**Hand-over note after the customer visit**

The customer makes conveyors and gripper tooling for plastics moulders and sells through moulding-machine dealers. The dealers keep asking for a take-out robot for injection moulding machines of 150 to 250 t. Today an operator opens the guard and lifts the moulding out by hand.

They want a three-axis servo robot that stands on the fixed platen. It reaches into the open mould from above, lifts the moulding out, turns it 90 degrees from upright to face down, and lays it on a conveyor beside the machine.

- **Volume and cost:** 150 a year, at a works cost of no more than EUR 7,500.
- **Strokes:** 1,400 mm toward the conveyor, 750 mm in the mould's opening direction, 900 mm vertically. The middle of the gripper face must get at least 600 mm below the platen's top.
- **Load:** 12 kg with the gripper, 8 kg at full speed, centred up to 100 mm off the gripper face. With 8 kg, the full lift may take 1 s at most.
- **Placing:** repeatable to 0.5 mm.
- **Mounting:** six M16 threads in the platen's top, in two rows 160 mm apart at 190 mm pitch, on a pad of 480 x 220 mm. The mould face lies 130 mm in front of the pattern's middle. The platen may carry 300 kg.
- **Room:** nothing higher than 2.0 m above the platen's top, because of the crane. Overall length 3.2 m.
- **Supply:** 220 V single phase, 1.9 kW; air at 6 bar, at times 7.
- **Safety:** EUROMAP 67 interface. Nothing may drop or swing when power fails or a stop is pressed.
- **Service:** dealers' fitters must tension any belt with hand tools, without taking an axis apart.

The maker is a welding and machining shop. Its longest milling table takes 2.7 m, and no single forming tool or die may cost more than EUR 3,000.

**Design reasoning**

**What the loads come to**

I estimate the arm carriage at 17 kg and the arm with its wrist at 10 kg. With 12 kg of payload, 39 kg hangs on the crosswise beam. Everything that travels toward the conveyor comes to about 103 kg.

The worst pose has the arm 955 mm in front of the traverse beam's middle. The 27 kg of arm carriage and arm then give 253 N m. The payload, 153 mm further out, adds 130 N m, and the crosswise beam with rails and rack (31 kg at 545 mm) 166 N m. So the structure must resist about 550 N m of twist at rest, and about 600 N m when 8 kg is lifted at 0.5 g.

**One post, because the conveyor needs the floor**

A second leg at the far end would relieve the beam, but it would stand where the conveyor goes. So one pedestal carries a traverse beam that overhangs by about 1 m.

The beam is a 200 x 150 x 6 steel tube, 2,376 mm long, which fits the 2.7 m table. At the far end of the stroke the carriage's middle is 488 mm beyond the last beam bolts. There the tube twists 550,000 x 488 / (79,000 x 27.7 million) = 0.00012 rad, or 0.12 mm at the arm. The same tube slit open would have about 1/570 of that torsional stiffness, so open sections are out.

The crosswise beam is a 150 x 75 x 6 tube. The 39 kg at its tip bends it about 0.06 mm.

**Headroom allows a single-stage arm**

A telescopic arm would save height but needs a second rail, belt and set of blocks. A single arm of 1,323 mm tops out 1,805 mm above the platen at the upper end of its stroke. That is under the crane, so the cheaper arm wins.

The arm is a hollow 50 x 40 extrusion in 6063. A 50 x 40 x 3 steel tube would bend about half as much. But its wall would hold under four threads of the rail's M5 screws (3 / 0.8), and the tube would weigh nearly 2 kg more. The extrusion has an 8 mm back for those threads, corner bosses for the end screws, and a channel for the air tubes.

The price is sag. With 8 kg centred 153 mm off the arm's axis, the lowered arm bends 12,000 x 1,230² / (2 x 69,000 x 272,000) = 0.5 mm. This is constant for a given moulding, so it is taught out.

**Guiding a load that hangs off one side**

All axes run on size-20 profile rails. On the traverse, the rails are 144 mm apart. The cantilever presses the front one down with about 4 kN and lifts the rear one with about 3 kN, so the front rail has three long blocks and the rear rail two. One rail of each pair locates the carriage against a milled shoulder, and the other row of blocks finds its own place.

The arm carriage plate is 15 mm aluminium, about 4.5 kg lighter than steel where weight costs most. The traverse carriage plate is 18 mm steel.

**Three drives within 1.9 kW**

Two 750 W motors and one 400 W motor add up to the whole supply. Losses and controls come on top, so the three must not run at full power together. The controller's program therefore starts the vertical axis only when the other two stand, and those only when it rests, which leaves at least 750 W.

- **Traverse:** 2.39 N m x 10 x 0.95 on a 38.2 mm pulley radius gives 594 N, or 5.8 m/s² on 103 kg, at 1.2 m/s. An open belt is clamped at both ends of the beam, and two idlers lift it over the pulley on the carriage. The taper-roller reducer takes 3,200 N radially against about 1,750 N of belt pull, plus the little tension that the slack side keeps.
- **Crosswise:** 1.27 N m x 5 x 0.95 on a 19.1 mm pinion radius gives 316 N, or 8 m/s² on 39 kg. A belt needs idlers, axles and anchors however short the stroke. Over 750 mm, an 830 mm helical rack does the job with fewer pieces.
- **Vertical:** 2.39 N m x 5 x 0.95 on a 30.2 mm pulley radius gives 375 N. Lifting 18 kg at 0.8 g takes 318 N. The 400 W motor would give 200 N, less than the 216 N weight of arm and 12 kg. At 1.9 m/s and the wrist's 0.5 g the lift takes 0.9/1.9 + 1.9/4.9 = 0.86 s. A 4 N m motor brake holds about 660 N at the belt.

**Turning the moulding**

A fourth servo would load the arm's tip. Air is there anyway, so a 40 mm cylinder in the wrist swings the tool plate through a link. Its levers are 28 mm upright and 20 mm flipped, because the load pulls hardest when upright.

At 6 bar the piston pushes 754 N, which the leaning link turns into 20 N m. Lifted at 0.8 g, 8 kg at 128 mm from the pivot needs 8 x 9.81 x 1.8 x 0.128 = 18.1 N m. 12 kg needs as much at 0.2 g. That leaves a tenth, too little on air, so the controller limits 8 kg to 0.5 g (15.1 N m) and 12 kg to 0.05 g (15.8 N m), by the weight that the setter enters for each mould. Capped stop bolts end the swing, so the piston never strikes its cylinder.

**Making 150 a year without dear tools**

- Pedestal and beams are laser-cut plate and sawn tube in S235, welded. Rail seats are milled after welding.
- Carriage plates, mounts, wrist body and tool plate are milled; idlers, axles, piston and rod are turned.
- Hood, cabinet, trays and end caps are bent DC01 sheet, painted.
- The arm carriage's cover has a blended shape. An injection mould that size would far exceed EUR 3,000, so it is vacuum-formed ABS, 2.6 mm thick with 3 degrees of draft.
- Rails, reducers, motors, belts, rack, valves and switchgear are bought.

**Cables and the stop chain**

Three drag chains lead from the cabinet to the hood, from the crosswise beam to the arm carriage, and from there to the arm. The cabinet hangs on the home end of the traverse beam, so no loose box stands on the floor.

A safety relay drops both contactors, the brake and the valve supply. The wrist's valve has a closed centre and the gripper valves stay as they are. A closed centre leaks, though, so the load could slowly swing down, and a torn tube would let it swing at once: the wrist's two ports need piloted non-return valves, with a hand vent because they stay under pressure when the air is shut off, and the valve a vented centre, at some cost in mould clearance. The permit to close the mould passes through two relays in parallel, which the switches for arm up and arm outside pull in.

**Assembly and service**

Pedestal and beams are welded and machined first. Then come the traverse rails, carriage and drive, the crosswise beam, the arm carriage slid on from the tip, the arm with its wrist, the cabinet, the arm carriage's cover, the chains, and last the hood and end caps. An M6 screw at the home end tensions the traverse belt. Two M5 draw bolts at the arm's top tension the vertical one.

**Check against the brief**

- Strokes 1,400, 750 and 900 mm: met.
- Gripper depth 600 mm: met, 662 mm.
- 8 kg at full speed and 12 kg reduced, 100 mm off the face: to be tested. By calculation the wrist holds 8 kg with a third in hand at 0.5 g and 12 kg with a quarter at 0.05 g, but only at a full 6 bar.
- Lift within 1 s: met by calculation, 0.86 s.
- Repeatability 0.5 mm: to be tested.
- Six M16 and the pad: met; the foot is 430 x 200 mm. At its nearest, the wrist clears the mould face's plane by 22 mm, but its tubes stand out further, and the gripper's loose plug can reach some 25 mm past that plane. So the clearance is missed until tubes and leads are tied in; where the ties and the non-return valves go has to be worked out.
- 300 kg: not shown yet. The estimate, 250 to 270 kg and 12 kg of payload, comes within 18 kg of the limit, so the robot is to be weighed before release.
- Height 2.0 m: met, 1,805 mm. Length 3.2 m: met, about 2,830 mm over the stop button.
- 220 V: met. 1.9 kW: to be tested with the vertical axis resting while the others move, since the three motors' ratings alone add up to it. Air at 6 to 7 bar: the regulator and fittings take 10 bar; the valve bank's and ejector's ratings are to be confirmed.
- EUROMAP 67: signals to be tested. The cabinet's socket has 24 pins and the standard's connector 50, so an adapter cable goes out with each robot. The machine's stop, its guard and the robot's stop take two channels of two pins each, 3 x 4 = 12, which leaves 12 for the permits, the machine's signals and their supplies.
- Nothing drops or swings: missed at the wrist, whose valve leaks, and with a vacuum gripper if the air fails with the power, because the ejector then lets go. That needs a vacuum reserve with a non-return valve. Otherwise provided for, to be tested.
- Belt tensioning: met, with a 5 mm hex key and an 8 mm spanner.
- 150 a year: the processes suit it; the shop's hours are still to be worked out.
- Milling table: met, 2,386 mm with the beam's end plate. Tool cost: not costed for the cover's forming tool and the arm's die; both need quotes before release.
- EUR 7,500: not costed; a priced parts list must come first. Tube and sheet, the single-stage arm, open belts and the formed cover serve it.

Trade-offs I accept: the rails are open to dust and rely on the blocks' wipers, and some grease nipples are reached only with the cover off. The traverse buffers are small. They suit slow contact, not 103 kg at 1.2 m/s (74 J), so the drive must brake before them. A faulty drive won't, and there the stops miss their purpose: they need shock absorbers for 74 J plus the drive's push. The crosswise axis has the same buffers and needs the same for 28 J. The vertical dampers take 45 J, but 22 kg at 1.9 m/s brings 40 J and the drive's peak push of 1,100 N over 12 mm another 13 J, so stronger ones must replace them. The absorbers' stroke and room have to be worked out, and the stops' screws for their force. The chains' links run only 0.5 mm clear of their trays and the arm's bracket and can touch them as the loops roll; this is to be tested.

Open, and not yet in the model that follows:
- Before release: shock absorbers for the traverse and crosswise stops, stronger vertical dampers, the wrist's non-return valves with the vented-centre valve, the ties for its tubes and loose leads, the vacuum reserve, and the EUROMAP 67 adapter cable.

design.py (build123d, millimetres) builds the pieces and their assembly, and ends with product, the parts list, where each made piece names the folder of its shop programs. Its other words: bodies: what moves as one, the first standing still; joins: how the copies of a body hold; joints: a tree, each at 0 in the pose drawn; stops: copies that meet at the end of a range; loops: pins that close a linkage; couples: gears, screws, belts and cables; cables: drawn only; order: each copy with the way it comes from, and how far; show: about six seconds of the product at work; stands: false if it is held, hung or bolted down; mounted: what a wall, door or bench holds; edge: stands at a table's edge; part_of: the larger machine; yearly: how many are made in a year; spec: the ratings, loads, sizes and flows of such a product; drives: what moves each axis; tools: tool points with their payload; unit: two parts of one bought reducer or screw. Part 1 of 5:

FILE: design.py
"""Three-axis servo take-out robot for injection moulding machines, with an air-driven wrist."""

import math
from collections import defaultdict, namedtuple
from contextlib import contextmanager

from build123d import *


RIGHT, LEFT, BACK, FRONT, UP, DOWN = (1, 0, 0), (-1, 0, 0), (0, 1, 0), (0, -1, 0), (0, 0, 1), (0, 0, -1)
CUT = Mode.SUBTRACT

# ---------------------------------------------------------------- sizes

TRAVERSE_RANGE, CROSS_RANGE, LIFT_RANGE, FLIP_RANGE = (-280, 1120), (-202, 548), (-865, 35), (0, 90)
LIMIT_MARGIN = 5  # the limit switches trip so far beyond the strokes, and stay tripped up to the buffers

# ISO 4762 screws by thread: pitch, clearance hole, counterbore, head, key
PITCH = {3: 0.5, 4: 0.7, 5: 0.8, 6: 1, 8: 1.25, 10: 1.5, 12: 1.75, 16: 2}
CLEAR = {3: 3.4, 4: 4.5, 5: 5.5, 6: 6.6, 8: 9, 10: 11, 12: 13.5, 16: 17.5}
SINK = {4: 8.2, 5: 9.5, 6: 11, 8: 15}
HEAD = {3: 5.5, 4: 7, 5: 8.5, 6: 10, 8: 13, 10: 16, 12: 18, 16: 24}
KEY = {3: 2.5, 4: 3, 5: 4, 6: 5, 8: 6, 10: 8, 12: 10, 16: 14}
NUT = {4: (7, 3.2, 5), 5: (8, 4.7, 6.2), 8: (13, 6.8, 9.2)}  # ISO 10511: across flats, height of the hexagon, with the nylon ring
CLINCH = {3: (4.2, 6.3, 1.5), 4: (5.4, 7.9, 2), 5: (6.4, 8.7, 2)}  # self-clinching nuts: shank, body, height
WASHER = {4: (4.3, 9, 0.8), 8: (8.4, 16, 1.6), 10: (10.5, 20, 2)}  # ISO 7089
EARTH_STUD, LUG = (5, 16, 6.5, 1), (5.3, 10, 1, 15)  # ISO 13918 PT: thread, length, flange, its height; ring terminal: hole, ring, thickness, reach
DOWEL_PRESS, BUSH_PRESS, BUSH_WALL = 0.02, 0.04, 0.99  # an m6 dowel's seat is reamed so much under; a wrapped bush (ISO 3547) is so much over its H7 seat
LEAD_IN = 0.5
SKIN, SHEET, STOUT, BEND_R = 1.5, 2, 3, 2  # sheet for covers, for panels and for brackets; inside bend radius
SHEET_PLAY = WASHER[4][2]  # where a bent and coated cover slips over what carries it; a washer shims it under each screw


def grid(xs, ys, zs):
    return [(x, y, z) for x in xs for y in ys for z in zs]


def row(first, pitch, count):
    return [first + pitch * k for k in range(count)]


def pair(middle, spacing):
    return middle - spacing / 2, middle + spacing / 2


def limit_flags(switch, stroke, length):
    """The middles of the two flags that a switch meets beyond the ends of its stroke."""
    return [switch + end + way * (LIMIT_MARGIN + length / 2) for end, way in zip(stroke, (-1, 1))]


# Size-20 profile rail and its ball blocks
RAIL_W, RAIL_H, RAIL_WAIST, RAIL_PITCH, RAIL_SINK = 20, 17.5, 14.6, 60, 8.5
BLOCK_W, BLOCK_TOP, BLOCK_GAP, BLOCK_CAP, BLOCK_ACROSS, BLOCK_THREAD = 44, 30, 4.6, 13.5, 32, 6
SHORT_BLOCK, LONG_BLOCK = (50.5, 36), (65.2, 50)  # steel length, screw spacing along the rail
BLOCK_FLOAT = 0.5  # one row of blocks lies against a milled shoulder; the other has this room, and is screwed tight on its rail

# Open HTD belts with steel cords: from the cords to the back and to the land, a tooth's height and radius, the groove that takes it;
# the pulley's teeth and its height over the belt's run; the idlers' spacing and diameter, which is the least for bending that belt backward
Belt = namedtuple("Belt", "pitch width back land tooth tip groove teeth lift spread idler")
TRAVERSE_DRIVE = Belt(pitch=8, width=30, back=1.5, land=0.7, tooth=3.2, tip=2.6, groove=5.5, teeth=30, lift=128, spread=120, idler=100)
LIFT_DRIVE = Belt(pitch=5, width=30, back=1, land=0.6, tooth=2, tip=1.5, groove=3.4, teeth=38, lift=50, spread=124, idler=60)
BELT_NIP = 0.2  # its tension presses its back onto the idlers
CLAMPED_TEETH, CLAMP_GAP, GROOVE_PLAY, SEAT_PLAY = 8, 0.2, 0.2, 0.8  # a clamp's plate bears on the belt, clear of the rim
IDLER_W, IDLER_BORE = 36, 28
AXLE_COLLAR, AXLE_SHOULDER, AXLE_HOLE, AXLE_BOLT = (26, 9), (20, 2), 10.2, (10, 60)
LOCK_WASHER = (10.5, 16, 1)
AXLE_L = AXLE_COLLAR[1] + IDLER_W + 0.2  # the bolt clamps the axle, not the bearings
BEARING, BEARING_PRESS = (15, 32, 9), 0.015  # 6002: bore, outside, width; pressed in to a shoulder
MOUNT_T = 15
BELT_OUT = MOUNT_T + AXLE_COLLAR[1] + IDLER_W / 2  # from a reducer's face to the middle of its belt
# By frame size. Reducer: length, pilot, bolt circle, thread, shaft, its length, key. Motor: pilot, bolt circle, thread, shaft, its length
REDUCER = {80: (113, 80, 100, 6, 22, 48, 6), 60: (90, 40, 52, 5, 14, 28, 5)}
REDUCER_FLANGE = {80: (90, 16)}  # the belt drives' reducers have a square output flange, and taper roller bearings for the belt's pull
PULLEY_HUB, PULLEY_START, PULLEY_SET_Z, PULLEY_ROOM = 22, 12.5, 19.5, 50  # the hub reaches into the plate that carries the reducer
MOTOR = {80: (70, 90, 6, 19, 35), 60: (50, 70, 5, 14, 30)}
MOTOR_FLANGE, PILOT_DEPTH, ADAPTER_L, ENCODER_L = 8, 3.5, 38, 26
SHAFT_KEY = {80: (28, 28), 60: (16, 19)}  # DIN 6885: length, its middle from the reducer's face
KEY_PRESS = 0.02  # the shaft's keyway is P9, so much narrower than its key
TRAVERSE_MOTOR_L, CROSS_MOTOR_L, LIFT_MOTOR_L = 112, 108, 190
TRAVERSE_RATIO, CROSS_RATIO, LIFT_RATIO = 10, 5, 5

# Pedestal: about the mounting face, which lies a bolt's reach above z = 0
PEDESTAL_H, PEDESTAL_W, PEDESTAL_T = 290, 120, 6
FOOT_X, FOOT_W, FOOT_T = (-262, 168), 200, 11
FOOT_HOLES, FOOT_BOLT = grid(row(-237, 190, 3), pair(0, 160), [FOOT_T]), (16, 30)  # into the fixed platen
PLATEN = Pos(0, 0, FOOT_BOLT[1] - FOOT_T)
TOP_X, TOP_T, TOP_WINDOW = (-243, 884), 9, (300, 76)
SIDE_H = PEDESTAL_H - FOOT_T - TOP_T
SIDE_LEG, SIDE_TIP, SIDE_KNEE, SIDE_NOSE = (-230, 160), 875, 70, 214
LIFTING_HOLE = (842, 239, 40)
WEB_XS, RIB_XS, RIB_W = (-200, 132), (-108, 116), 35
BEAM_BOLT_XS, BEAM_BOLT_YS = row(-220, 360, 4), pair(0, 154)
FOOT_DRAINS = grid((-175, 105), pair(0, 70), [FOOT_T])  # for the closed box

# Traverse beam: about its top face
BEAM_X, BEAM_W, BEAM_H, BEAM_WALL, TUBE_R = (-495, 1881), 200, 150, 6, 10
BEAM = PLATEN * Pos(0, 0, PEDESTAL_H + BEAM_H)
STRIP_W, STRIP_T, STRIP_SHOULDER, NUT_BAR = 25, 5, 2, (1130, 25, 12)
PLUG_WELD_XS, PLUG_WELD_D = [x + side * 90 for x, side in zip(BEAM_BOLT_XS, (1, 1, -1, -1))], 16  # the nut bars are bolted in, and welded through these holes
TRAVERSE_RAIL_X, TRAVERSE_RAIL_L, TRAVERSE_RAIL_HOLES, TRAVERSE_RAIL_YS = 696, 2160, 36, pair(0, 144)
END_PLATE_T, END_PLATE_RISE = 10, 42
CABINET_BOLT_YS, CABINET_BOLT_ZS = (-75, 50), (25, -178)
ANGLE, ANGLE_SCREWS = (155, 48, 180, 5), grid((50, 130), pair(0, 150), [0])  # legs, width, thickness
STOP_L, STOP_W, STOP_H, STOP_SLOPE, STOP_SCREWS, STOP_FLOOR, STOP_BUFFER_Z = 50, 20, 48, 18, (21, 40), 11, 40
BUFFER, DAMPER = (18, 20, 6, 10), (28, 26, 6, 10)  # diameter, height, stud, its length
STOPS = [Pos(TRAVERSE_RAIL_X + s * (TRAVERSE_RAIL_L / 2 + 4), TRAVERSE_RAIL_YS[0], 0) * Rot(0, 0, 90 - 90 * s) for s in (1, -1)]
TRAVERSE_BELT_Y, TRAVERSE_BELT_Z = -22, 15
ANCHOR_XS, ANCHOR_L, ANCHOR_W, ANCHOR_STEP, ANCHOR_PLATE_T = (1788, -284), CLAMPED_TEETH * TRAVERSE_DRIVE.pitch, 52, (26, 6), 6
ANCHORS = [Pos(x, TRAVERSE_BELT_Y, 0) * Rot(0, 0, turn) for x, turn in zip(ANCHOR_XS, (0, 180))]
ANCHOR_CLAMP_SCREWS = grid(row(8, 24, 3), pair(0, 42), [0])
ANCHOR_SLOTS, ANCHOR_SLOT_L = grid([-ANCHOR_STEP[0] / 2], pair(0, 41), [ANCHOR_STEP[1]]), 14
# The far anchor bears on its screws with its slots' ends; the one at home hangs on the tension screw
ANCHOR_SCREWS = [[(x + shift, y, z) for x, y, z in ANCHOR_SLOTS] for shift in ((ANCHOR_SLOT_L - 6.1) / 2, 0)]
TENSION_BLOCK, TENSION_Z = (14, 40, 14), 6
TENSION_AT = Pos(ANCHOR_XS[1] - ANCHOR_L - 26, TRAVERSE_BELT_Y, 0)
TENSION_SCREWS = grid([0], pair(0, 26), [TENSION_BLOCK[2]])
SENSOR, SENSOR_SLOT, SENSOR_SCREWS = (17.5, 17.5, 34), (18, 29), pair(0, 10.5)
SENSOR_YS, SENSOR_GAP, SENSOR_GRIP = (4, 23), 2, 14
FLAG, FLAG_SINK = (250, 15, 12), 6.5
FLAG_SCREWS = grid(pair(0, 200), [0], [FLAG[2] - FLAG_SINK])
# End caps: tube width, from the rim to the top and to the bottom corner, screws from the rim and across
TRAVERSE_CAP, CROSS_CAP = (BEAM_W, 72, 38, 13, pair(0, 160)), (75, 110, 62, 15, (15,))
CAP_R = 8
TRAVERSE_CAP_AT = Pos(BEAM_X[1] - 26, 0, 0)

# Traverse carriage: about the top of its plate, at the home edge
CARRIAGE_L, CARRIAGE_Y, CARRIAGE_T, CARRIAGE_SHOULDER = 356, (-105, 97), 18, 1.5  # thickness over the blocks
CARRIAGE = BEAM * Pos(50, 0, STRIP_T + BLOCK_TOP + CARRIAGE_T)
CARRIAGE_RIDGE = (TRAVERSE_RAIL_YS[0] + BLOCK_W / 2, TRAVERSE_RAIL_YS[1] - BLOCK_W / 2 - BLOCK_FLOAT)  # between the blocks' seats
# One switch reads the zone outside the mould, whose edge is also the reference; the other both limits, 133 and 229 before the buffers
SENSOR_SEAT = CARRIAGE_L - 10  # let into the plate's edge, so that they clear the far anchor with the buffer squashed flat
TRAVERSE_SWITCH_X, OUTSIDE = round(CARRIAGE.position.X + SENSOR_SEAT + SENSOR[0] / 2), 500
TRAVERSE_FLAGS = ([Pos(x, SENSOR_YS[0], 0) for x in row(TRAVERSE_SWITCH_X + OUTSIDE + FLAG[0] / 2, FLAG[0], 3)]
                  + [Pos(x, SENSOR_YS[1], 0) for x in limit_flags(TRAVERSE_SWITCH_X, TRAVERSE_RANGE, FLAG[0])])
TRAVERSE_BLOCK_XS = row(48, 130, 3)
TRAVERSE_BLOCKS = [(x, TRAVERSE_RAIL_YS[0]) for x in TRAVERSE_BLOCK_XS] + [(x, TRAVERSE_RAIL_YS[1]) for x in TRAVERSE_BLOCK_XS[::2]]
TRAVERSE_BLOCK_SCREWS = [p for x, y in TRAVERSE_BLOCKS for p in grid(pair(x, LONG_BLOCK[1]), pair(y, BLOCK_ACROSS), [0])]
TRAVERSE_BLOCK_SINK = 7.5
PULLEY_X, PULLEY_Y = 222, TRAVERSE_BELT_Y + BELT_OUT
PULLEY_Z = TRAVERSE_BELT_Z + TRAVERSE_DRIVE.lift - STRIP_T - BLOCK_TOP - CARRIAGE_T
TRAVERSE_AXIS = CARRIAGE * Location(Plane((PULLEY_X, PULLEY_Y, PULLEY_Z), RIGHT, FRONT))
WINDOW_L, WINDOW_Y = 222, pair(TRAVERSE_BELT_Y, IDLER_W + 6)
MOUNT_W, MOUNT_WAIST, MOUNT_EAR, MOUNT_HEAD, MOUNT_SCREW_XS = 188, 140, 20, 48, pair(0, 168)
HOOD_X, HOOD_Y, HOOD_H, HOOD_SLOPE, HOOD_R = (2, 360), (-77, 255), 289, (78, 82), 10
VENT_XS, VENT_Z, VENT_RINGS, VENT_SLOT, VENT_SPOKES = row(68, 92, 3), 221, (13, 19, 25, 31), 4, row(30, 120, 3)
HOOD_SLOT_YS, HOOD_SLOT_ZS, HOOD_SLOT = (-33, 67), row(52, 19.6, 6), (52, 4)
HOOD_SCREW_YS, HOOD_SCREW_Z = (99, 236), 12
BEACON_AT, BEACON_D, BEACON_H = (186, 89, HOOD_H), 66, 36
DECK_X, DECK_Y, DECK_RIM = (HOOD_X[0] + SKIN, HOOD_X[1] - SKIN - SHEET_PLAY), (66, 251), 22
DECK_SCREWS, DECK_EARTH = grid((46, 140, 260, 310), [80], [SHEET]), (285, 236, SHEET)
SWITCH_BRACKET, SWITCH_BRACKET_AT = (96, 55, 21), Pos(308, -82, 0)  # width, height, foot
SWITCH_PLACES, SWITCH_Z, SWITCH_SIZE = pair(0, 56), 36, (30, 23, 30)
SWITCH_FOOT_SCREWS = grid((-38, 2), [-14], [SHEET])
VALVE_BANK, VALVE_BANK_AT = (130, 54, 62), Pos(80, 135, SHEET)
VALVE_XS, VALVE_INLET, PRESSURE_SWITCH = row(-42, 21, 5), (42, -37, 36), (-30, -37, 30)
EJECTOR, EJECTOR_AT = (80, 20, 34), Pos(305, 103, SHEET)
JUNCTION_BOARD, JUNCTION_AT = (150, 64), Pos(90, 208, SHEET)
JUNCTION_SOCKETS = {**{name: (x, 23) for name, x in (("traverse limit", -59), ("traverse zone", -47), ("vacuum", -35), ("pressure", -23), ("beacon", -11), ("multicore", 26), ("interlock", 56))},
                    **{name: (x, -24) for name, x in (("valves", -48), ("crosswise home", -24), ("crosswise limit", -12), ("arm up", 12), ("vertical limit", 24), ("wrist down", 35), ("wrist up", 45), ("gripper", 56))}}
BOARD_T, BOARD_LIFT, BOARD_MARGIN, EAR_T = 1.6, 10, 5, 3

# Crosswise beam: about the middle of its rail face, over the traverse beam's middle
CROSS_Y, CROSS_W, CROSS_H, CROSS_WALL, SEAT_DEPTH = (-1150, 60), CROSS_CAP[0], 150, 6, 1
ROOT_X, ROOT_Y, ROOT_T, ROOT_DOWEL_D = (-77, 23), (-92, 62), 17, 8
CROSS_FACE = 82
CROSS = CARRIAGE * Pos(CROSS_FACE, 0, ROOT_T + CROSS_H / 2)
ROOT_INNER, ROOT_OUTER, ROOT_DOWELS = grid([-CROSS_W / 2], (-58, 38), [0]), grid([12], (-78, 46), [0]), grid([12], (-45, 12), [0])
CROSS_RAIL_Y, CROSS_RAIL_L, CROSS_RAIL_HOLES, CROSS_RAIL_ZS = -620, 1000, 17, pair(0, 110)
SIGHT_HOLE, PLUG_HOLE, CABLE_HOLE = (-984, 0, 68), (-1087, 21, 18), (-600, -25, 60)  # y, z, diameter
SPARE_THREADS = grid([0], (-159, -146), [20])
HOLDER, HOLDER_SINK, HOLDER_Z, HOLDER_AXIS = (24, 16, 34), 9, -7, 15
HOLDER_YS, HOLDER_SCREW_ZS = (-1110, -124), pair(0, 19)
RACK_MODULE, RACK_HELIX, RACK_PITCH, RACK_TEETH, RACK_SIZE, PINION_TEETH = 1.5, 19.53, 5, 166, 20, 24
RACK_AT = Pos(-65, -983, CROSS_H / 2)
RACK_SCREWS, RACK_SINK = grid([8], row(60, 120, 7), [RACK_SIZE]), 7
PINION_R = PINION_TEETH * RACK_PITCH / (2 * math.pi)
CROSS_CAP_AT = Pos(-CROSS_W / 2, CROSS_RAIL_Y - CROSS_RAIL_L / 2 - 1, CROSS_H / 2) * Rot(0, 0, -90)

# Arm carriage: about the back of its plate, behind the arm's rail, at the crosswise beam's middle height
LANE = 2  # the blocks lie in lanes that are milled into both sides of the plate
SLIDE = CROSS * Pos(BLOCK_TOP - SEAT_DEPTH - LANE, -753, 0)
SLIDE_Y, SLIDE_Z, SLIDE_TAPER = (-140, 60), (-90, 252), (20, 95)
CROSS_BLOCKS, LIFT_BLOCK_ZS, SLIDE_SINK = [(y, z) for z in CROSS_RAIL_ZS for y in (-81, 11)], (-5, 200), 6.5
CROSS_LANES = [(CROSS_RAIL_ZS[0] - BLOCK_W / 2 - BLOCK_FLOAT, CROSS_RAIL_ZS[0] + BLOCK_W / 2), pair(CROSS_RAIL_ZS[1], BLOCK_W + 2 * BLOCK_FLOAT)]
LIFT_LANE, LIFT_RAIL_X = (-BLOCK_W / 2, BLOCK_W / 2 + BLOCK_FLOAT), MOUNT_T - LANE + BLOCK_TOP
CROSS_BLOCK_SCREWS = [p for y, z in CROSS_BLOCKS for p in grid([MOUNT_T], pair(y, SHORT_BLOCK[1]), pair(z, BLOCK_ACROSS))]
LIFT_BLOCK_SCREWS = [p for z in LIFT_BLOCK_ZS for p in grid([0], pair(0, BLOCK_ACROSS), pair(z, SHORT_BLOCK[1]))]
LIFT_BELT_Y = -45
LIFT_PULLEY = Location(Plane((0, LIFT_BELT_Y - LIFT_DRIVE.lift, 137), UP, RIGHT))
LIFT_AXIS = SLIDE * LIFT_PULLEY
STRIKER, STRIKER_AT, STRIKER_SCREW_YS, STRIKER_SINK = (24, 130, 20), Pos(0, -37, HOLDER_Z), pair(0, 66), 10  # the buffers lie 25 beyond the stroke, so the drive has room to brake
PINION_X = RACK_AT.position.X + RACK_SIZE - RACK_MODULE + PINION_R - BLOCK_TOP + SEAT_DEPTH + LANE
PINION_BRACKET, PINION_BRACKET_AT, PINION_SCREW_YS = (105, 64, 14), Pos(0, 17, 113), pair(0, 40)
CROSS_AXIS = SLIDE * PINION_BRACKET_AT * Location(Plane((PINION_X, 0, 0), RIGHT, DOWN))
PINION_SPAN = (10, 16, 36)  # from the reducer's face: hub, teeth, end
# Each of the two axes has a limit and a home switch in one lane, which its flags pass sideways
CROSS_SENSOR_YS, CROSS_SENSOR_DROP, LIFT_SENSOR_ZS = pair(0, 42), 9, (130, 80)
CROSS_FLAG, CROSS_FLAG_SCREWS = (80, 22, 28), grid([-STOUT], pair(0, 56), [-20])  # an angle: length, reach, drop
CROSS_FLAGS = [Pos(-CROSS_W, y, CROSS_H / 2) for y in limit_flags((SLIDE * PINION_BRACKET_AT).position.Y + CROSS_SENSOR_YS[0], CROSS_RANGE, CROSS_FLAG[0])]
SHELF_Z, SHELF_Y, SHELF_RISE = 187, (-132, -61), 38
SHELF_SCREWS = grid([MOUNT_T], (-120, -92), [SHELF_Z + 26])
RISER_FOOT, RISER_H = 32, 62
COVER_WALL, COVER_R, COVER_SPACER, COVER_SKIRT, DRAFT = 2.6, 11, 10, 8, 3
COVER_X, COVER_Y, COVER_Z = (-258, 85), (SLIDE_Y[0] - COVER_SPACER - COVER_WALL, -37), (-93, 283)
COVER_FRONT = Pos(COVER_X[1], -64, 0) * Rot(0, 0, -DRAFT)
COVER_NORMAL = Plane(COVER_FRONT).x_dir
COVER_WINDOW, COVER_TAPER, COVER_RIM = (-15, 193, 105, 21), 27, -62  # edge x, top z, knee z, edge x at the foot
SCOOP_X, SCOOP_BLEND, SCOOP = 49, 6, (131, -93, 29, 380)  # its top, and the corner and radius of its sweep
CHEVRON_Y, CHEVRON_ZS, CHEVRON = -95, row(105, 52, 3), (29, 62)
LOUVRE_XS, LOUVRE_Z, LOUVRE = row(-135, 26, 5), (218, 253), (9, 12)
COVER_FRONT_SCREWS, COVER_SIDE_SCREWS = grid([0], [0], (-21, 79)), grid([MOUNT_T / 2], [COVER_Y[0]], (113, 203))
COVER_BRACKET_Y, COVER_BRACKET_Z = (-119, -90, -53), (-30, 32, 90)
COVER_BRACKET_SCREWS = grid([MOUNT_T + STOUT], [-109], (-16, 18))

# Arm: about the middle of the extrusion's lower end
ARM_D, ARM_W, ARM_L, ARM_WALL, ARM_FRONT, ARM_BACK, ARM_BOSS = 40, 50, 1323, 3, 5, 8, 11
ARM_Z = -170
ARM = SLIDE * Pos(LIFT_RAIL_X + ARM_D / 2, 0, ARM_Z)
LIFT_RAIL_Z, LIFT_RAIL_L, LIFT_RAIL_HOLES = 660, 1300, 22
ARM_PORTS = grid(pair(0, ARM_D - ARM_BOSS), pair(0, ARM_W - ARM_BOSS), [0])
ARM_OUTLET_Z, ARM_INLET_Z, ARM_SLOT = 72, 1056, (52, 26)
ARM_FLAG_X, ARM_FLAG_L = (-46, ARM_BOSS - ARM_D / 2), 100
ARM_FLAG_SCREWS = grid([(ARM_BOSS - ARM_D) / 2], [STOUT], pair(0, 70))
ARM_FLAGS = [Pos(0, ARM_W / 2, z) for z in limit_flags(LIFT_SENSOR_ZS[0] - ARM_Z, [-end for end in LIFT_RANGE[::-1]], ARM_FLAG_L)]
LIFT_BELT_X = BELT_OUT - LIFT_RAIL_X - ARM_D / 2
BELT_BLOCK_ZS, BELT_BLOCK_L, BELT_BLOCK_W, BELT_BLOCK_TAIL, BELT_PLATE_T = (32, 1277), CLAMPED_TEETH * LIFT_DRIVE.pitch, 50, 32, 5
BELT_BLOCK_SCREWS = grid(row(5, 15, 3), pair(0, 41), [0])
BELT_BLOCK_H = -LIFT_BELT_Y - ARM_W / 2 - LIFT_DRIVE.land
BELT_TAIL_H = BELT_BLOCK_H - LIFT_DRIVE.tooth - 0.6
BELT_BLOCKS = [Location(Plane((LIFT_BELT_X, -ARM_W / 2, z), UP, FRONT)) for z in BELT_BLOCK_ZS]
DRAW_SPACING, DRAW_OUT, DRAW_DEPTH, DRAW_ENDS = 20, 8, 20, ((BELT_BLOCK_L, LEFT), (-BELT_BLOCK_TAIL, RIGHT))
DRAW_SCREWS = grid(pair(LIFT_BELT_X, DRAW_SPACING), [-ARM_W / 2 - DRAW_OUT], [0])
TONGUE_X, TONGUE_Y, TONGUE_T, ARM_TOP_T = (-67, 8), (-45, 12), 12, 8
FOOT_BLOCK_H, SPIGOT_H, SPIGOT_SCREW_ZS, SPIGOT_PLAY = 25, 44, (17, 27), 0.6
SPIGOT_DOWELS, SPIGOT_DOWEL_D = grid([0], [-ARM_W / 2], (7, 37)), 6  # through both walls: they carry the load and its moment
SPIGOT_FACE = ARM_W / 2 - ARM_WALL - 0.05  # its screws draw this side to the wall
BRACKET_X = 64
BRACKET_OUTLINE = [(10, 1022, 2), (10, 1101, 4), (-60, 1104), (-60, 1196, 3), (-127, 1170), (-127, 1076), (-75, 1022, 3)]  # y, z
BRACKET_RETURN = (30, 1078, 1168)
BRACKET_SCREW_YS, BRACKET_SCREW_Z, BRACKET_WEB_Z, BRACKET_FOOT_Y, BRACKET_FOOT_Z = (-13, 3), 1030, 1014, (-25, 10), (990, 1038)
BRACKET_FOOT_SCREWS = grid([ARM_D / 2 + STOUT], (-19.5, 3), [998])

# Wrist: about the middle of its top face
WRIST = ARM * Pos(0, 0, -FOOT_BLOCK_H)
WRIST_W, WRIST_L, WRIST_WAIST, WRIST_FORK, FORK_R = 50, 184, (116, 157, 11), (31.2, 121), 10.5
WRIST_SCREWS, WRIST_THREADS = grid(pair(0, 38), pair(0, 38), [0]), grid([WRIST_W / 2], [-20], row(-108, 11, 3)) + [(WRIST_W / 2, 0, -95)]
BORE_D, BORE_L, PISTON_H, CAP_PILOT, ROD_D, SEAL, ROD_BUSH = 40, 70, 15, 4, 14, (22, 5, 86), (16, 10)
SEAL_ROOM, SEAL_WASHER = 6, (16.1, 21.8, 0.5)  # a DIN 988 ring under a circlip closes the rod seal's groove
CIRCLIP, CIRCLIP_GROOVE = (1, 2.5, 4.2, 2, 5.1), (23, 1.1)  # DIN 472 22 x 1: thickness, width, lugs, their holes, gap; its groove: diameter, width
CIRCLIP_Z = SEAL_ROOM + SEAL_WASHER[2] - SEAL[2]
PIVOT, PIVOT_D, EAR_R, LINK_L, LINK_W, LINK_WAIST, LINK_T, PIN_D = (0, -25, -175), 10, 9, 40, 13, 9, 6, 6
PIVOT_BORE = PIVOT_D + 0.04  # hard anodising closes it onto the pin
LINK_EYE = PIN_D + 2.02  # reamed over size, so that the bush runs free on an m6 dowel
CRANK = (28, 20)  # the crank pin lies so far behind and below the pivot: the longer lever, 20 N m at 6 bar, holds the tool upright
CRANK_PIN = (0, PIVOT[1] + CRANK[0], PIVOT[2] - CRANK[1])
LINK_LEAN = math.degrees(math.asin(CRANK_PIN[1] / LINK_L))
ROD_PIN = (0, 0, CRANK_PIN[2] + LINK_L * math.cos(math.radians(LINK_LEAN)))
STROKE = PIVOT[2] + CRANK[0] + math.sqrt(LINK_L ** 2 - (PIVOT[1] + CRANK[1]) ** 2) - ROD_PIN[2]
PISTON_Z = 1.6 - BORE_L  # the stop bolts end the swing, and the piston stays so far from both ends of its bore
ROD_SEAT, ROD_END, ROD_SLOT, ROD_THREAD, PISTON_SINK = 3, 7, 17, 13, 7.5
LINK_SLOT = (LINK_T + 0.4, CRANK[0] - 10, CRANK[1] + 11)  # in the tool plate: width, floor, end
RING_GROOVE, CAP_RING, ROD_RING = (35.7, 3.3), (45, 1.55), (10, 1.15)  # the O-rings are squeezed 14, 23 and 23%
PISTON_D, MAGNET, GUIDE_BAND = BORE_D - 0.6, (26, 36, 3), (36.9, BORE_D - 0.05, 4)  # rings: inside, outside, height
GUIDE_BAND_Z, RING_Z = 4.7, 11.8
AIR_RELIEF = (34, 1)  # at both ends of the bore
REED_ZS, REED_L, REED_SCREW_Y, REED_TAB = [round(PISTON_Z + MAGNET[2] / 2 + rise) for rise in (0, STROKE)], 18, 8, 1.5  # level with the magnet at both ends of the stroke
GROOVE_YS, GROOVE, GROOVE_TOP, LOWER_PORT_Z, UPPER_PORT_Z = pair(0, 12), (4.2, 3), -3, -75, -16  # the grooves end below the cap's seal
TOOL_W, TOOL_FACE, TOOL_Z, TOOL_T, TOOL_HEEL, TOOL_NOTCH = 64, -28, (-51, 26), 8, 14, (24, 7)
# Two stop bolts with urethane caps end each swing, one in each ear of the fork: thread, length, across flats, head, cap
STOP_BOLT, STOP_NUT_H, STOP_BOLT_XS = (5, 20, 8, 3.5, 3), 2.5, pair(0, (WRIST_W + WRIST_FORK[0]) / 2)
FLIP_STOPS = [(grid(STOP_BOLT_XS, [-WRIST_W / 2], [PIVOT[2] + 22]), FRONT, UP, 12), (grid(STOP_BOLT_XS, [0], [-WRIST_L]), DOWN, BACK, 18)]  # seats, their way, the flats' way, thread
TOOL_THREADS, TOOL_HOLES = grid(pair(0, 48), [TOOL_FACE], (-35, 10)), grid(pair(0, 48), [TOOL_FACE], (-20, -5))
COUPLER_D, COUPLER_Y, COUPLER_Z, COUPLER_T = 20, (-24, 53), -30, 12
COUPLER_PORT_YS, COUPLER_SCREW_YS, COUPLER_PORT_X = row(-4, 16, 4), (-17, 20), 12

# Cabinet: about its lower corner at the door's hinge side
CABINET_W, CABINET_D, CABINET_H, DOOR_D, DOOR_GAP, LIP = 360, 414, 500, 24, 2, 14
DOOR_SEAL, STIFFENER = (6, 6, 3), (40, 12, 3)  # seal: width, depth in the door, free thickness in the gap; channel: width, legs, wall
CABINET = PLATEN * Pos(BEAM_X[0] - END_PLATE_T, -196, 113)
CABINET_BOLTS = [(0, y - CABINET.position.Y, z + BEAM.position.Z - CABINET.position.Z) for y in CABINET_BOLT_YS for z in CABINET_BOLT_ZS]
BIG_SOCKETS, SMALL_SOCKET, GLANDS = grid([0], [48], (76, 122)), (0, 48, 30), grid([0], [285], (40, 82))
KNOCKOUT, KNOCKOUT_D, ENTRY, ENTRY_SIZE = (0, 190, 40), 44, (0, 335, 186), (65, 37)
HINGE_ZS, HINGE = (87, CABINET_H - 87), (21, 50, 7)  # leaf width, height, thickness
HINGE_SCREW_Y, HINGE_SCREW_ZS = 13, pair(0, 30)
LOCK_AT, STOP_BUTTON_AT = (-328, -DOOR_D - DOOR_GAP, 250), (-CABINET_W, 60, 430)
FAN_AT, FAN, FAN_SCREWS, OUTLET_AT = (-CABINET_W, 170, 90), (80, 25), pair(0, 71.5), (-CABINET_W, 250, 420)
REGULATOR_AT, REGULATOR_SCREW_XS = (-36, CABINET_D, 240), pair(0, 34)
PANEL_W, PANEL_H, PANEL_LIFT = 330, 470, 10
PANEL = CABINET * Location(Plane((-CABINET_W / 2, CABINET_D - SKIN - PANEL_LIFT - SHEET, CABINET_H / 2), RIGHT, FRONT))
PANEL_SCREWS, PANEL_EARTH = grid(pair(0, PANEL_W - 24), pair(0, PANEL_H - 24), [0]), (146, -165, 0)
CABINET_EARTH, DOOR_EARTH, BEAM_EARTH = (-70, 110, SKIN), (-70, SKIN - DOOR_D - DOOR_GAP, 110), (-440, BEAM_W / 2, -45)
# On the panel: width, height, depth, places
SWITCHGEAR = {
    "Servo drive": (50, 170, 150, [(x, 115) for x in row(-132, 60, 3)]),
    "Motion controller": (70, 170, 120, [(56, 115)]),
    "Braking resistor": (30, 150, 20, [(x, 115) for x in (110, 145)]),
    "Power supply": (97, 160, 30, [(-100, -58)]),
    "Mains filter": (50, 90, 40, [(-15, -50)]),
    "Contactor": (45, 90, 85, [(x, -185) for x in (-115, -65)]),
    "Safety relay": (45, 100, 110, [(-15, -165)]),
    "Circuit breaker": (36, 90, 70, [(45, -165)]),
    "Terminal block": (44, 70, 42, [(105, -165)]),
}
RELAY_BOARD, RELAY_AT = (140, 130), Pos(88, -45, 0)
RELAY_TERMINALS = {"supply": (-54, -50), "contactors": (-25, -50), "safety relay": (28, -50), "stop button": (-42, -35), "pendant": (3, -35), "brake": (45, -35),
                   "controller": (0, 35), "machine stops": (-35, 50), "machine": (12, 50), "carriage": (45, 50)}

LINK_PITCH, CHEEK, LINK_PLAY, CHAIN_PIN, END_L, END_SCREW, CHAIN_BEND = 50, 3, 0.3, 10, 48, 34, 30
WIDE_CHAIN, NARROW_CHAIN = (100, 36), (60, 36)
PIN_PAD, EYE_PAD = 0.5, 3


def loop_span(bends):
    return LINK_PITCH / math.tan(math.pi / 2 / bends)


TRAVERSE_CHAIN_Y, CROSS_CHAIN_X, LIFT_CHAIN_Y = 164, -211, -93
# The eye end of each chain, with x along the chain toward the loop and z toward the other run; from the pin end, links before the loop, its bends, links after it
TRAVERSE_END = Location(Plane((350, TRAVERSE_CHAIN_Y, SHEET + EYE_PAD + WIDE_CHAIN[1] / 2), RIGHT, DOWN))
CROSS_END = Location(Plane((CROSS_CHAIN_X, -175, SHELF_Z + EYE_PAD + NARROW_CHAIN[1] / 2), FRONT, DOWN))
LIFT_END = Location(Plane((ARM.position.X - SLIDE.position.X + BRACKET_X - PIN_PAD - NARROW_CHAIN[1] / 2 - loop_span(6), LIFT_CHAIN_Y, 258), UP, RIGHT))
CHAINS = {"traverse": (CARRIAGE * TRAVERSE_END, 5, 7, 14), "crosswise": (SLIDE * CROSS_END, 7, 8, 3), "vertical": (SLIDE * LIFT_END, 1, 6, 15)}
PIN_ENDS = {axis: end * Pos((after - before) * LINK_PITCH, 0, loop_span(bends)) * Rot(180, 0, 0) for axis, (end, before, bends, after) in CHAINS.items()}
TRAVERSE_TRAY_XS, TRAVERSE_TRAY_L, TRAVERSE_TRAY_W, TRAY_LIP = (95, 1255), 1150, 122, 26
TRAVERSE_TRAY_Z = PIN_ENDS["traverse"].position.Z - WIDE_CHAIN[1] / 2 - PIN_PAD
TRAVERSE_TRAY_SCREW_XS, TRAVERSE_TRAY_SCREW_Z = row(-495, 330, 4), 72
TRAVERSE_TRAYS = [Pos(x, BEAM_W / 2, TRAVERSE_TRAY_Z) for x in TRAVERSE_TRAY_XS]
CROSS_TRAY_L, CROSS_TRAY_W, CROSS_TRAY_SCREW_YS, CROSS_TRAY_SCREW_Z = 460, 144, row(-190, 190, 3), 14
CROSS_TRAY = Pos(CROSS.position.X - CROSS_W, -880, PIN_ENDS["crosswise"].position.Z - NARROW_CHAIN[1] / 2 - PIN_PAD)
RISER = Pos(LIFT_END.position.X + NARROW_CHAIN[1] / 2 + EYE_PAD, LIFT_CHAIN_Y, SHELF_Z)
RISER_SCREWS = grid([22], pair(0, 36), [STOUT])


# ---------------------------------------------------------------- features

def moved(location, points):
    return [tuple((location * Pos(p)).position) for p in points]


def seen_from(datum, points):
    return moved(datum.inverse(), points)


def shifted(points, way, distance):
    return [tuple(Vector(p) + Vector(way) * distance) for p in points]


def block(x, y, z, mode=Mode.ADD):
    """A box between two values on each axis."""
    with Locations((sum(x) / 2, sum(y) / 2, sum(z) / 2)):
        Box(abs(x[1] - x[0]), abs(y[1] - y[0]), abs(z[1] - z[0]), mode=mode)


def boss(points, way, d, length, mode=Mode.ADD):
    with Locations(*[Plane(p, z_dir=way).location for p in points]):
        Cylinder(d / 2, length, align=(Align.CENTER, Align.CENTER, Align.MIN), mode=mode)


def bore(points, way, d, depth):
    boss(points, way, d, depth, CUT)


def tapped(points, way, m, depth, blind=False):
    bore(points, way, m, depth)
    if blind:  # the core hole goes three pitches further
        bore(points, way, round(m - PITCH[m], 1), depth + 3 * PITCH[m])


def screw_holes(points, way, m, depth, sink=0):
    bore(points, way, CLEAR[m], depth)
    if sink:
        bore(points, way, SINK[m], sink)


def clinch_holes(points, way, m, t):
    bore(points, way, CLINCH[m][0], t)


def lead_in(points, way, d):
    """A chamfer at the mouth of a bore that runs this way."""
    with Locations(*[Plane(p, z_dir=way).location for p in points]):
        Cone(d / 2 + LEAD_IN, d / 2, LEAD_IN, align=(Align.CENTER, Align.CENTER, Align.MIN), mode=CUT)


def chamfered_bore(points, way, d, depth):
    bore(points, way, d, depth)
    lead_in(points, way, d)


def outline(corners):
    """A sketch through corners (u, v) or (u, v, radius)."""
    turn = sum(a[0] * b[1] - b[0] * a[1] for a, b in zip(corners, [*corners[1:], corners[0]]))
    with BuildSketch() as sketch:
        Polygon(*[c[:2] for c in corners[::1 if turn > 0 else -1]], align=None)
        for u, v, radius in (c for c in corners if len(c) > 2):
            fillet(sketch.vertices().sort_by_distance((u, v, 0))[0], radius)
    return sketch.sketch


def rectangle(u, v, radius=0):
    return outline([(a, b, radius) if radius else (a, b) for a, b in ((u[0], v[0]), (u[1], v[0]), (u[1], v[1]), (u[0], v[1]))])


def slots(centres, length, width, angle=0):
    with BuildSketch() as sketch:
        with Locations(*centres):
            SlotOverall(length, width, rotation=angle)
    return sketch.sketch


def prism(sketch, axis, span, mode=Mode.ADD):
    """Extrudes a sketch along "x" (drawn in y, z), "y" (in x, z) or "z" (in x, y), between two values."""
    plane, way = {"x": (Plane.YZ, RIGHT), "y": (Plane.XZ, BACK), "z": (Plane.XY, UP)}[axis]
    extrude(Pos(Vector(way) * min(span)) * (plane * sketch), amount=abs(span[1] - span[0]), dir=way, mode=mode)


def bent(line, t, r=BEND_R):
    """The section of a bent sheet, t thick to the left of the line, with inside radius r."""
    ways = [(Vector(b) - Vector(a)).normalized() for a, b in zip(line, line[1:])]
    near, far = [], []
    for k, point in enumerate(line):
        before, after = ways[max(k - 1, 0)], ways[min(k, len(ways) - 1)]
        other = Vector(point) + Vector(UP).cross(before + after) * (t / (1 + before.dot(after)))
        turn = before.cross(after).Z
        radii = [(), ()] if abs(turn) < 1e-9 else [(r + t,), (r,)][::1 if turn > 0 else -1]
        near.append((*point, *radii[0]))
        far.append((other.X, other.Y, *radii[1]))
    return outline(near + far[::-1])


def ring_vent(centres):
    """A round vent: rings of curved slots between three spokes."""
    with BuildSketch() as sketch:
        for radius in VENT_RINGS:
            web = math.degrees((VENT_SLOT / 2 + 1.2) / radius)
            for u, v in centres:
                for start in VENT_SPOKES:
                    SlotArc(Edge.make_circle(radius, Plane((u, v, 0)).rotated((0, 0, start)), web, 360 / len(VENT_SPOKES) - web), VENT_SLOT)
    return sketch.sketch


def turned(profile):
    """Revolves a profile of (radius, z) about z."""
    revolve(Plane.XZ * outline(profile), Axis.Z)


def bolt_circle(diameter, z=0):
    side = diameter / math.sqrt(2)
    return grid(pair(0, side), pair(0, side), [z])


def rail_holes(middle, count):
    return row(middle - (count - 1) * RAIL_PITCH / 2, RAIL_PITCH, count)


def board_holes(size, z=0):
    return grid(row(BOARD_MARGIN - size[0] / 2, size[0] / 2 - BOARD_MARGIN, 3), pair(0, size[1] - 2 * BOARD_MARGIN), [z])


def ear_holes(length, along_x, z=0):
    spots = pair(0, length - 10)
    return grid(spots, [0], [z]) if along_x else grid([0], spots, [z])


def end_screws(end, size, z):
    """The two screws of a drag chain's end bracket, at z across the chain."""
    return moved(end, grid([-END_SCREW], pair(0, size[0] - 26), [z]))


def idler_axes(drive, z=0):
    return grid(pair(0, drive.spread), [drive.back - BELT_NIP + drive.idler / 2 - drive.lift], [z])


def drive_seat(at, drive):
    """Pilot and screw holes for an 80-frame reducer behind a plate, and threads for two idlers before it."""
    _, pilot, circle, thread, *_ = REDUCER[80]
    out = Plane(at).z_dir
    chamfered_bore(moved(at, [(0, 0, 0)]), out, pilot, PILOT_DEPTH)
    bore(moved(at, [(0, 0, 0)]), out, PULLEY_ROOM, MOUNT_T)
    screw_holes(moved(at, bolt_circle(circle, MOUNT_T)), -out, thread, MOUNT_T, 6.5)
    tapped(moved(at, idler_axes(drive)), out, AXLE_BOLT[0], MOUNT_T)


def clamp_rim(drive):
    return drive.land + drive.back - CLAMP_GAP


def clamp_grooves(drive):
    return row(drive.pitch / 2, drive.pitch, CLAMPED_TEETH)


def belt_seat(land, drive):
    """A channel that guides the belt, with grooves for its teeth."""
    width, top = drive.width + SEAT_PLAY, land + clamp_rim(drive)
    block((0, CLAMPED_TEETH * drive.pitch), pair(0, width), (land, top), CUT)
    prism(slots([(x, 0) for x in clamp_grooves(drive)], width + drive.groove, drive.groove, 90), "z", (land - drive.tooth - GROOVE_PLAY, top), CUT)


def cap_screws(cap, z):
    return grid([cap[3]], cap[4], [z])


# ---------------------------------------------------------------- pedestal

def make_foot():
    with BuildPart() as foot:
        prism(rectangle(FOOT_X, pair(0, FOOT_W), 10), "z", (0, FOOT_T))
        screw_holes(FOOT_HOLES, DOWN, FOOT_BOLT[0], FOOT_T)
        screw_holes(FOOT_DRAINS, DOWN, 6, FOOT_T)
    return foot.part


def make_top_plate():
    with BuildPart() as plate:
        prism(rectangle(TOP_X, pair(0, BEAM_W), 5), "z", (-TOP_T, 0))
        screw_holes(grid(BEAM_BOLT_XS, BEAM_BOLT_YS, [0]), DOWN, 12, TOP_T)
        for a, b in zip(BEAM_BOLT_XS, BEAM_BOLT_XS[1:]):
            prism(rectangle(pair((a + b) / 2, TOP_WINDOW[0]), pair(0, TOP_WINDOW[1]), 20), "z", (-TOP_T, 0), CUT)
    return plate.part


def make_side_plate():
    with BuildPart() as plate:
        prism(outline([(SIDE_LEG[0], 0), (SIDE_LEG[1], 0), (SIDE_LEG[1], SIDE_KNEE, 40), (SIDE_TIP, SIDE_NOSE, 25), (SIDE_TIP, SIDE_H), (SIDE_LEG[0], SIDE_H)]), "y", pair(0, PEDESTAL_T))
        bore([(LIFTING_HOLE[0], -PEDESTAL_T / 2, LIFTING_HOLE[1])], BACK, LIFTING_HOLE[2], PEDESTAL_T)
    return plate.part


def make_web():
    with BuildPart() as web:
        block(pair(0, PEDESTAL_T), pair(0, PEDESTAL_W - 2 * PEDESTAL_T), (0, SIDE_H))
    return web.part


def make_rib():
    with BuildPart() as rib:
        block(pair(0, PEDESTAL_T), pair(0, RIB_W), (0, SIDE_H))
    return rib.part


# ---------------------------------------------------------------- traverse beam

def tube_section(u, v, wall):
    with BuildSketch() as section:
        add(rectangle(u, v, TUBE_R))
        add(rectangle((u[0] + wall, u[1] - wall), (v[0] + wall, v[1] - wall), TUBE_R - wall), mode=CUT)
    return section.sketch


TRAVERSE_RAIL_SCREWS = grid(rail_holes(TRAVERSE_RAIL_X, TRAVERSE_RAIL_HOLES), TRAVERSE_RAIL_YS, [0])
ANGLE_AT = Pos(BEAM_X[0] - END_PLATE_T, 0, -BEAM_H)
TRAVERSE_TRAY_SCREWS = [p for at in TRAVERSE_TRAYS for p in moved(at, grid(TRAVERSE_TRAY_SCREW_XS, [0], [TRAVERSE_TRAY_SCREW_Z]))]


def make_traverse_beam():
    with BuildPart() as beam:
        prism(tube_section(pair(0, BEAM_W), (-BEAM_H, 0), BEAM_WALL), "x", BEAM_X)
        tapped(TRAVERSE_RAIL_SCREWS, DOWN, 5, BEAM_WALL)
        tapped([p for at in STOPS for p in moved(at, grid(STOP_SCREWS, [0], [0]))], DOWN, 8, BEAM_WALL)
        tapped([(x, y, 0) for at, holes in (*zip(ANCHORS, ANCHOR_SCREWS), (TENSION_AT, TENSION_SCREWS)) for x, y, _ in moved(at, holes)], DOWN, 6, BEAM_WALL)
        tapped([(x, y, 0) for at in TRAVERSE_FLAGS for x, y, _ in moved(at, FLAG_SCREWS)] + moved(TRAVERSE_CAP_AT, cap_screws(TRAVERSE_CAP, 0)), DOWN, 4, BEAM_WALL)
        screw_holes(grid(BEAM_BOLT_XS, BEAM_BOLT_YS, [-BEAM_H]), UP, 12, BEAM_WALL)
        bore(grid(PLUG_WELD_XS, BEAM_BOLT_YS, [-BEAM_H]), UP, PLUG_WELD_D, BEAM_WALL)
        tapped(moved(ANGLE_AT, ANGLE_SCREWS), UP, 6, BEAM_WALL)
        tapped(moved(TRAVERSE_CAP_AT, cap_screws(TRAVERSE_CAP, -BEAM_H)), UP, 4, BEAM_WALL)
        tapped(seen_from(BEAM, TRAVERSE_TRAY_SCREWS) + [BEAM_EARTH], FRONT, 5, BEAM_WALL)
    return beam.part


def make_rail_strip():
    with BuildPart() as strip:
        block(pair(0, TRAVERSE_RAIL_L), pair(0, STRIP_W), (0, STRIP_T))
        block(pair(0, TRAVERSE_RAIL_L), (RAIL_W / 2, STRIP_W / 2), (STRIP_T, STRIP_T + STRIP_SHOULDER))  # the rail is laid against it
        tapped(grid(rail_holes(0, TRAVERSE_RAIL_HOLES), [0], [0]), UP, 5, STRIP_T)
    return strip.part


def make_end_plate():
    with BuildPart() as plate:
        prism(rectangle(pair(0, BEAM_W), (-BEAM_H, END_PLATE_RISE), TUBE_R), "x", (-END_PLATE_T, 0))
        screw_holes(grid([0], CABINET_BOLT_YS, CABINET_BOLT_ZS[:1]), LEFT, 8, END_PLATE_T)
    return plate.part


def make_nut_bar():
    length, width, height = NUT_BAR
    with BuildPart() as bar:
        block(pair(0, length), pair(0, width), (0, height))
        tapped(grid([x - sum(BEAM_BOLT_XS) / len(BEAM_BOLT_XS) for x in BEAM_BOLT_XS], [0], [0]), UP, 12, height)
    return bar.part


def make_cabinet_angle():
    long_leg, short_leg, width, t = ANGLE
    with BuildPart() as angle:
        prism(bent([(long_leg, 0), (0, 0), (0, -short_leg)], t, t + 1), "y", pair(0, width))
        screw_holes(ANGLE_SCREWS, DOWN, 6, t)
        screw_holes(grid([0], CABINET_BOLT_YS, [CABINET_BOLT_ZS[1] + BEAM_H]), RIGHT, 8, t)
    return angle.part


def make_traverse_stop():
    with BuildPart() as stop:
        prism(outline([(0, 0), (STOP_L, 0), (STOP_L, STOP_H - STOP_SLOPE), (STOP_L - STOP_SLOPE, STOP_H), (0, STOP_H)]), "y", pair(0, STOP_W))
        prism(rectangle(pair(STOP_SCREWS[0], 16), (STOP_FLOOR + 1, STOP_FLOOR + 22), 4.5), "y", pair(0, STOP_W), CUT)
        screw_holes(grid(STOP_SCREWS, [0], [STOP_H]), DOWN, 8, STOP_H, STOP_H - STOP_FLOOR)
        tapped([(0, 0, STOP_BUFFER_Z)], RIGHT, BUFFER[2], STOP_SCREWS[0])
    return stop.part


def make_belt_anchor():
    land = TRAVERSE_BELT_Z - TRAVERSE_DRIVE.land
    top = land + clamp_rim(TRAVERSE_DRIVE)
    with BuildPart() as anchor:
        block((0, ANCHOR_L), pair(0, ANCHOR_W), (0, top))
        block((-ANCHOR_STEP[0], 0), pair(0, ANCHOR_W), (0, ANCHOR_STEP[1]))
        belt_seat(land, TRAVERSE_DRIVE)
        prism(slots([p[:2] for p in ANCHOR_SLOTS], ANCHOR_SLOT_L, CLEAR[6]), "z", (0, ANCHOR_STEP[1]), CUT)
        tapped(ANCHOR_CLAMP_SCREWS, UP, 5, top)
        tapped([(ANCHOR_L, 0, TENSION_Z)], LEFT, 6, 22, blind=True)
    return anchor.part


def clamp_plate(length, width, t, points, m):
    with BuildPart() as plate:
        prism(rectangle((0, length), pair(0, width), 2), "z", (0, t))
        screw_holes(points, UP, m, t)
    return plate.part


def make_anchor_plate():
    return clamp_plate(ANCHOR_L, ANCHOR_W, ANCHOR_PLATE_T, ANCHOR_CLAMP_SCREWS, 5)


def make_tension_block():
    length, width, height = TENSION_BLOCK
    with BuildPart() as piece:
        block(pair(0, length), pair(0, width), (0, height))
        screw_holes(TENSION_SCREWS, DOWN, 6, height)
        screw_holes([(-length / 2, 0, TENSION_Z)], RIGHT, 6, length)
    return piece.part


def make_flag():
    with BuildPart() as flag:
        block(pair(0, FLAG[0]), pair(0, FLAG[1]), (0, FLAG[2]))
        screw_holes(shifted(FLAG_SCREWS, UP, FLAG_SINK), DOWN, 4, FLAG[2], FLAG_SINK)
    return flag.part

def make_traverse_tray():
    with BuildPart() as tray:
        prism(bent([(0, TRAVERSE_TRAY_SCREW_Z + 12), (0, -SKIN), (TRAVERSE_TRAY_W, -SKIN), (TRAVERSE_TRAY_W, TRAY_LIP)], SKIN), "x", pair(0, TRAVERSE_TRAY_L))
        screw_holes(grid(TRAVERSE_TRAY_SCREW_XS, [0], [TRAVERSE_TRAY_SCREW_Z]), BACK, 5, SKIN)
        screw_holes(seen_from(TRAVERSE_TRAYS[1], end_screws(PIN_ENDS["traverse"], WIDE_CHAIN, -WIDE_CHAIN[1] / 2 - PIN_PAD)), DOWN, 5, SKIN)
    return tray.part


def cap_line(cap):
    low = -BEAM_H - SHEET_PLAY - SKIN
    return [(0, low), (cap[2], low), (cap[1], SKIN), (0, SKIN)]


def cap_shell(cap):
    with BuildPart() as shell:
        prism(bent(cap_line(cap), SKIN, CAP_R), "y", pair(0, cap[0] + 2 * SHEET_PLAY))
        screw_holes(cap_screws(cap, SKIN), DOWN, 4, BEAM_H + 3 * SKIN)
    return shell.part


def cap_cheek(cap):
    a, b, c, d = cap_line(cap)
    with BuildPart() as cheek:
        prism(outline([a, (*b, CAP_R + SKIN), (*c, CAP_R + SKIN), d]), "y", pair(0, SKIN))
    return cheek.part


def make_traverse_cap():
    return cap_shell(TRAVERSE_CAP)


def make_traverse_cap_cheek():
    return cap_cheek(TRAVERSE_CAP)


# ---------------------------------------------------------------- cabinet

def hinge_screws(side):
    return [p for z in HINGE_ZS for p in grid([0], [side * HINGE_SCREW_Y - DOOR_GAP / 2], [z + dz for dz in HINGE_SCREW_ZS])]


def make_cabinet_body():
    _, y, z = KNOCKOUT
    with BuildSketch() as knockout:  # two slits leave the disc on two necks
        for start in (5, 185):
            SlotArc(Edge.make_circle(KNOCKOUT_D / 2, Plane((y, z, 0)), start, start + 170), SKIN)
    with BuildPart() as body:
        prism(bent([(-CABINET_W, 0), (0, 0), (0, CABINET_H), (-CABINET_W, CABINET_H)], SKIN), "y", (0, CABINET_D))
        screw_holes(CABINET_BOLTS, LEFT, 8, SKIN)
        screw_holes(grid([0], pair(y, KNOCKOUT_D - 2), pair(z, KNOCKOUT_D - 2)), LEFT, 4, SKIN)
        clinch_holes(hinge_screws(1), LEFT, 4, SKIN)
        clinch_holes([CABINET_EARTH], DOWN, 5, SKIN)
        bore(BIG_SOCKETS, LEFT, 32.5, SKIN)
        bore([SMALL_SOCKET, *GLANDS], LEFT, 20.5, SKIN)
        prism(knockout.sketch, "x", (-SKIN, 0), CUT)
        prism(slots([ENTRY[1:]], *ENTRY_SIZE), "x", (-SKIN, 0), CUT)
    return body.part


def make_stiffener():
    """A channel inside the wall that the cabinet hangs by: it leads the bolts' pull to roof and floor."""
    (width, legs, wall), end = STIFFENER, SKIN + BEND_R
    with BuildPart() as channel:
        block(pair(0, width), (0, legs), (end, CABINET_H - end))
        block(pair(0, width - 2 * wall), (wall, legs), (end, CABINET_H - end), CUT)
        screw_holes([(0, 0, z) for _, _, z in CABINET_BOLTS[:2]], BACK, 8, wall)
    return channel.part


FAN_HOLES = grid([FAN_AT[0]], [FAN_AT[1] + d for d in FAN_SCREWS], [FAN_AT[2] + d for d in FAN_SCREWS])
REGULATOR_SCREWS = grid([REGULATOR_AT[0] + d for d in REGULATOR_SCREW_XS], [CABINET_D], [REGULATOR_AT[2]])


def make_cabinet_back():
    with BuildPart() as back:
        prism(bent([(-SKIN, CABINET_D), (-CABINET_W, CABINET_D), (-CABINET_W, 0), (LIP - CABINET_W, 0)], SKIN), "z", (SKIN, CABINET_H - SKIN))
        fillet(back.faces().sort_by(Axis.X)[-1].edges().filter_by(Axis.Y), BEND_R)
        screw_holes(seen_from(CABINET, moved(PANEL, PANEL_SCREWS)), BACK, 5, 2 * PANEL_LIFT)
        screw_holes(REGULATOR_SCREWS, FRONT, 5, SKIN)
        screw_holes(FAN_HOLES, RIGHT, 4, SKIN)
        bore([STOP_BUTTON_AT], RIGHT, 22.5, SKIN)
        prism(ring_vent([FAN_AT[1:], OUTLET_AT[1:]]), "x", (-CABINET_W, SKIN - CABINET_W), CUT)
    return back.part


def make_door():
    face, corner = -DOOR_D - DOOR_GAP, SKIN + BEND_R + 0.5
    with BuildPart() as door:
        prism(bent([(-CABINET_W, -DOOR_GAP), (-CABINET_W, face), (0, face), (0, -DOOR_GAP)], SKIN), "z", (corner, CABINET_H - corner))
        prism(bent([(-DOOR_GAP, CABINET_H), (face, CABINET_H), (face, 0), (-DOOR_GAP, 0)], SKIN), "x", (corner - CABINET_W, -corner))
        clinch_holes(hinge_screws(-1), LEFT, 4, SKIN)
        bore([LOCK_AT], BACK, 20.5, SKIN)
    return door.part


PANEL_NUTS = {3: moved(RELAY_AT, board_holes(RELAY_BOARD)), 5: [PANEL_EARTH],
              4: [p for _, height, _, places in SWITCHGEAR.values() for at in places for p in moved(Pos(*at), ear_holes(height, False))]}


def make_mounting_panel():
    with BuildPart() as panel:
        prism(rectangle(pair(0, PANEL_W), pair(0, PANEL_H), 5), "z", (-SHEET, 0))
        screw_holes(PANEL_SCREWS, DOWN, 5, SHEET)
        for m, points in PANEL_NUTS.items():
            clinch_holes(points, DOWN, m, SHEET)
    return panel.part


def bare_board(size):
    with BuildPart() as board:
        block(pair(0, size[0]), pair(0, size[1]), (0, BOARD_T))
        bore(board_holes(size), UP, 3.2, BOARD_T)
    return board.part


def make_relay_board():
    return bare_board(RELAY_BOARD)


# ---------------------------------------------------------------- traverse carriage and hood

MOUNT_SCREWS = grid([PULLEY_X + x for x in MOUNT_SCREW_XS], [PULLEY_Y - MOUNT_T / 2], [0])
TRAVERSE_SENSOR_SCREWS = [(SENSOR_SEAT, y + d, 6 - CARRIAGE_T) for y in SENSOR_YS for d in SENSOR_SCREWS]


def make_carriage_plate():
    on_root, through = Pos(CROSS_FACE, 0, 0), CARRIAGE_T + CARRIAGE_SHOULDER
    with BuildPart() as plate:
        prism(rectangle((0, CARRIAGE_L), CARRIAGE_Y, 4), "z", (-CARRIAGE_T, 0))
        block((0, CARRIAGE_L), CARRIAGE_RIDGE, (-through, -CARRIAGE_T))
        prism(rectangle(pair(PULLEY_X, WINDOW_L), WINDOW_Y, 5), "z", (-through, 0), CUT)
        prism(rectangle((SENSOR_SEAT, CARRIAGE_L + 5), (SENSOR_YS[0] - SENSOR[1] / 2 - 2, SENSOR_YS[1] + SENSOR[1] / 2 + 2), 2), "z", (-through, 0), CUT)
        screw_holes(TRAVERSE_BLOCK_SCREWS, DOWN, 5, through, TRAVERSE_BLOCK_SINK)
        tapped(moved(on_root, ROOT_INNER + ROOT_OUTER), DOWN, 10, through)
        bore(moved(on_root, ROOT_DOWELS), DOWN, ROOT_DOWEL_D - DOWEL_PRESS, through)
        tapped(MOUNT_SCREWS, DOWN, 8, through)
        tapped(shifted(DECK_SCREWS, DOWN, SHEET), DOWN, 5, 12, blind=True)
        tapped(moved(SWITCH_BRACKET_AT, shifted(SWITCH_FOOT_SCREWS, DOWN, SHEET)), DOWN, 4, 10, blind=True)
        tapped(TRAVERSE_SENSOR_SCREWS, LEFT, 3, 8, blind=True)
    return plate.part
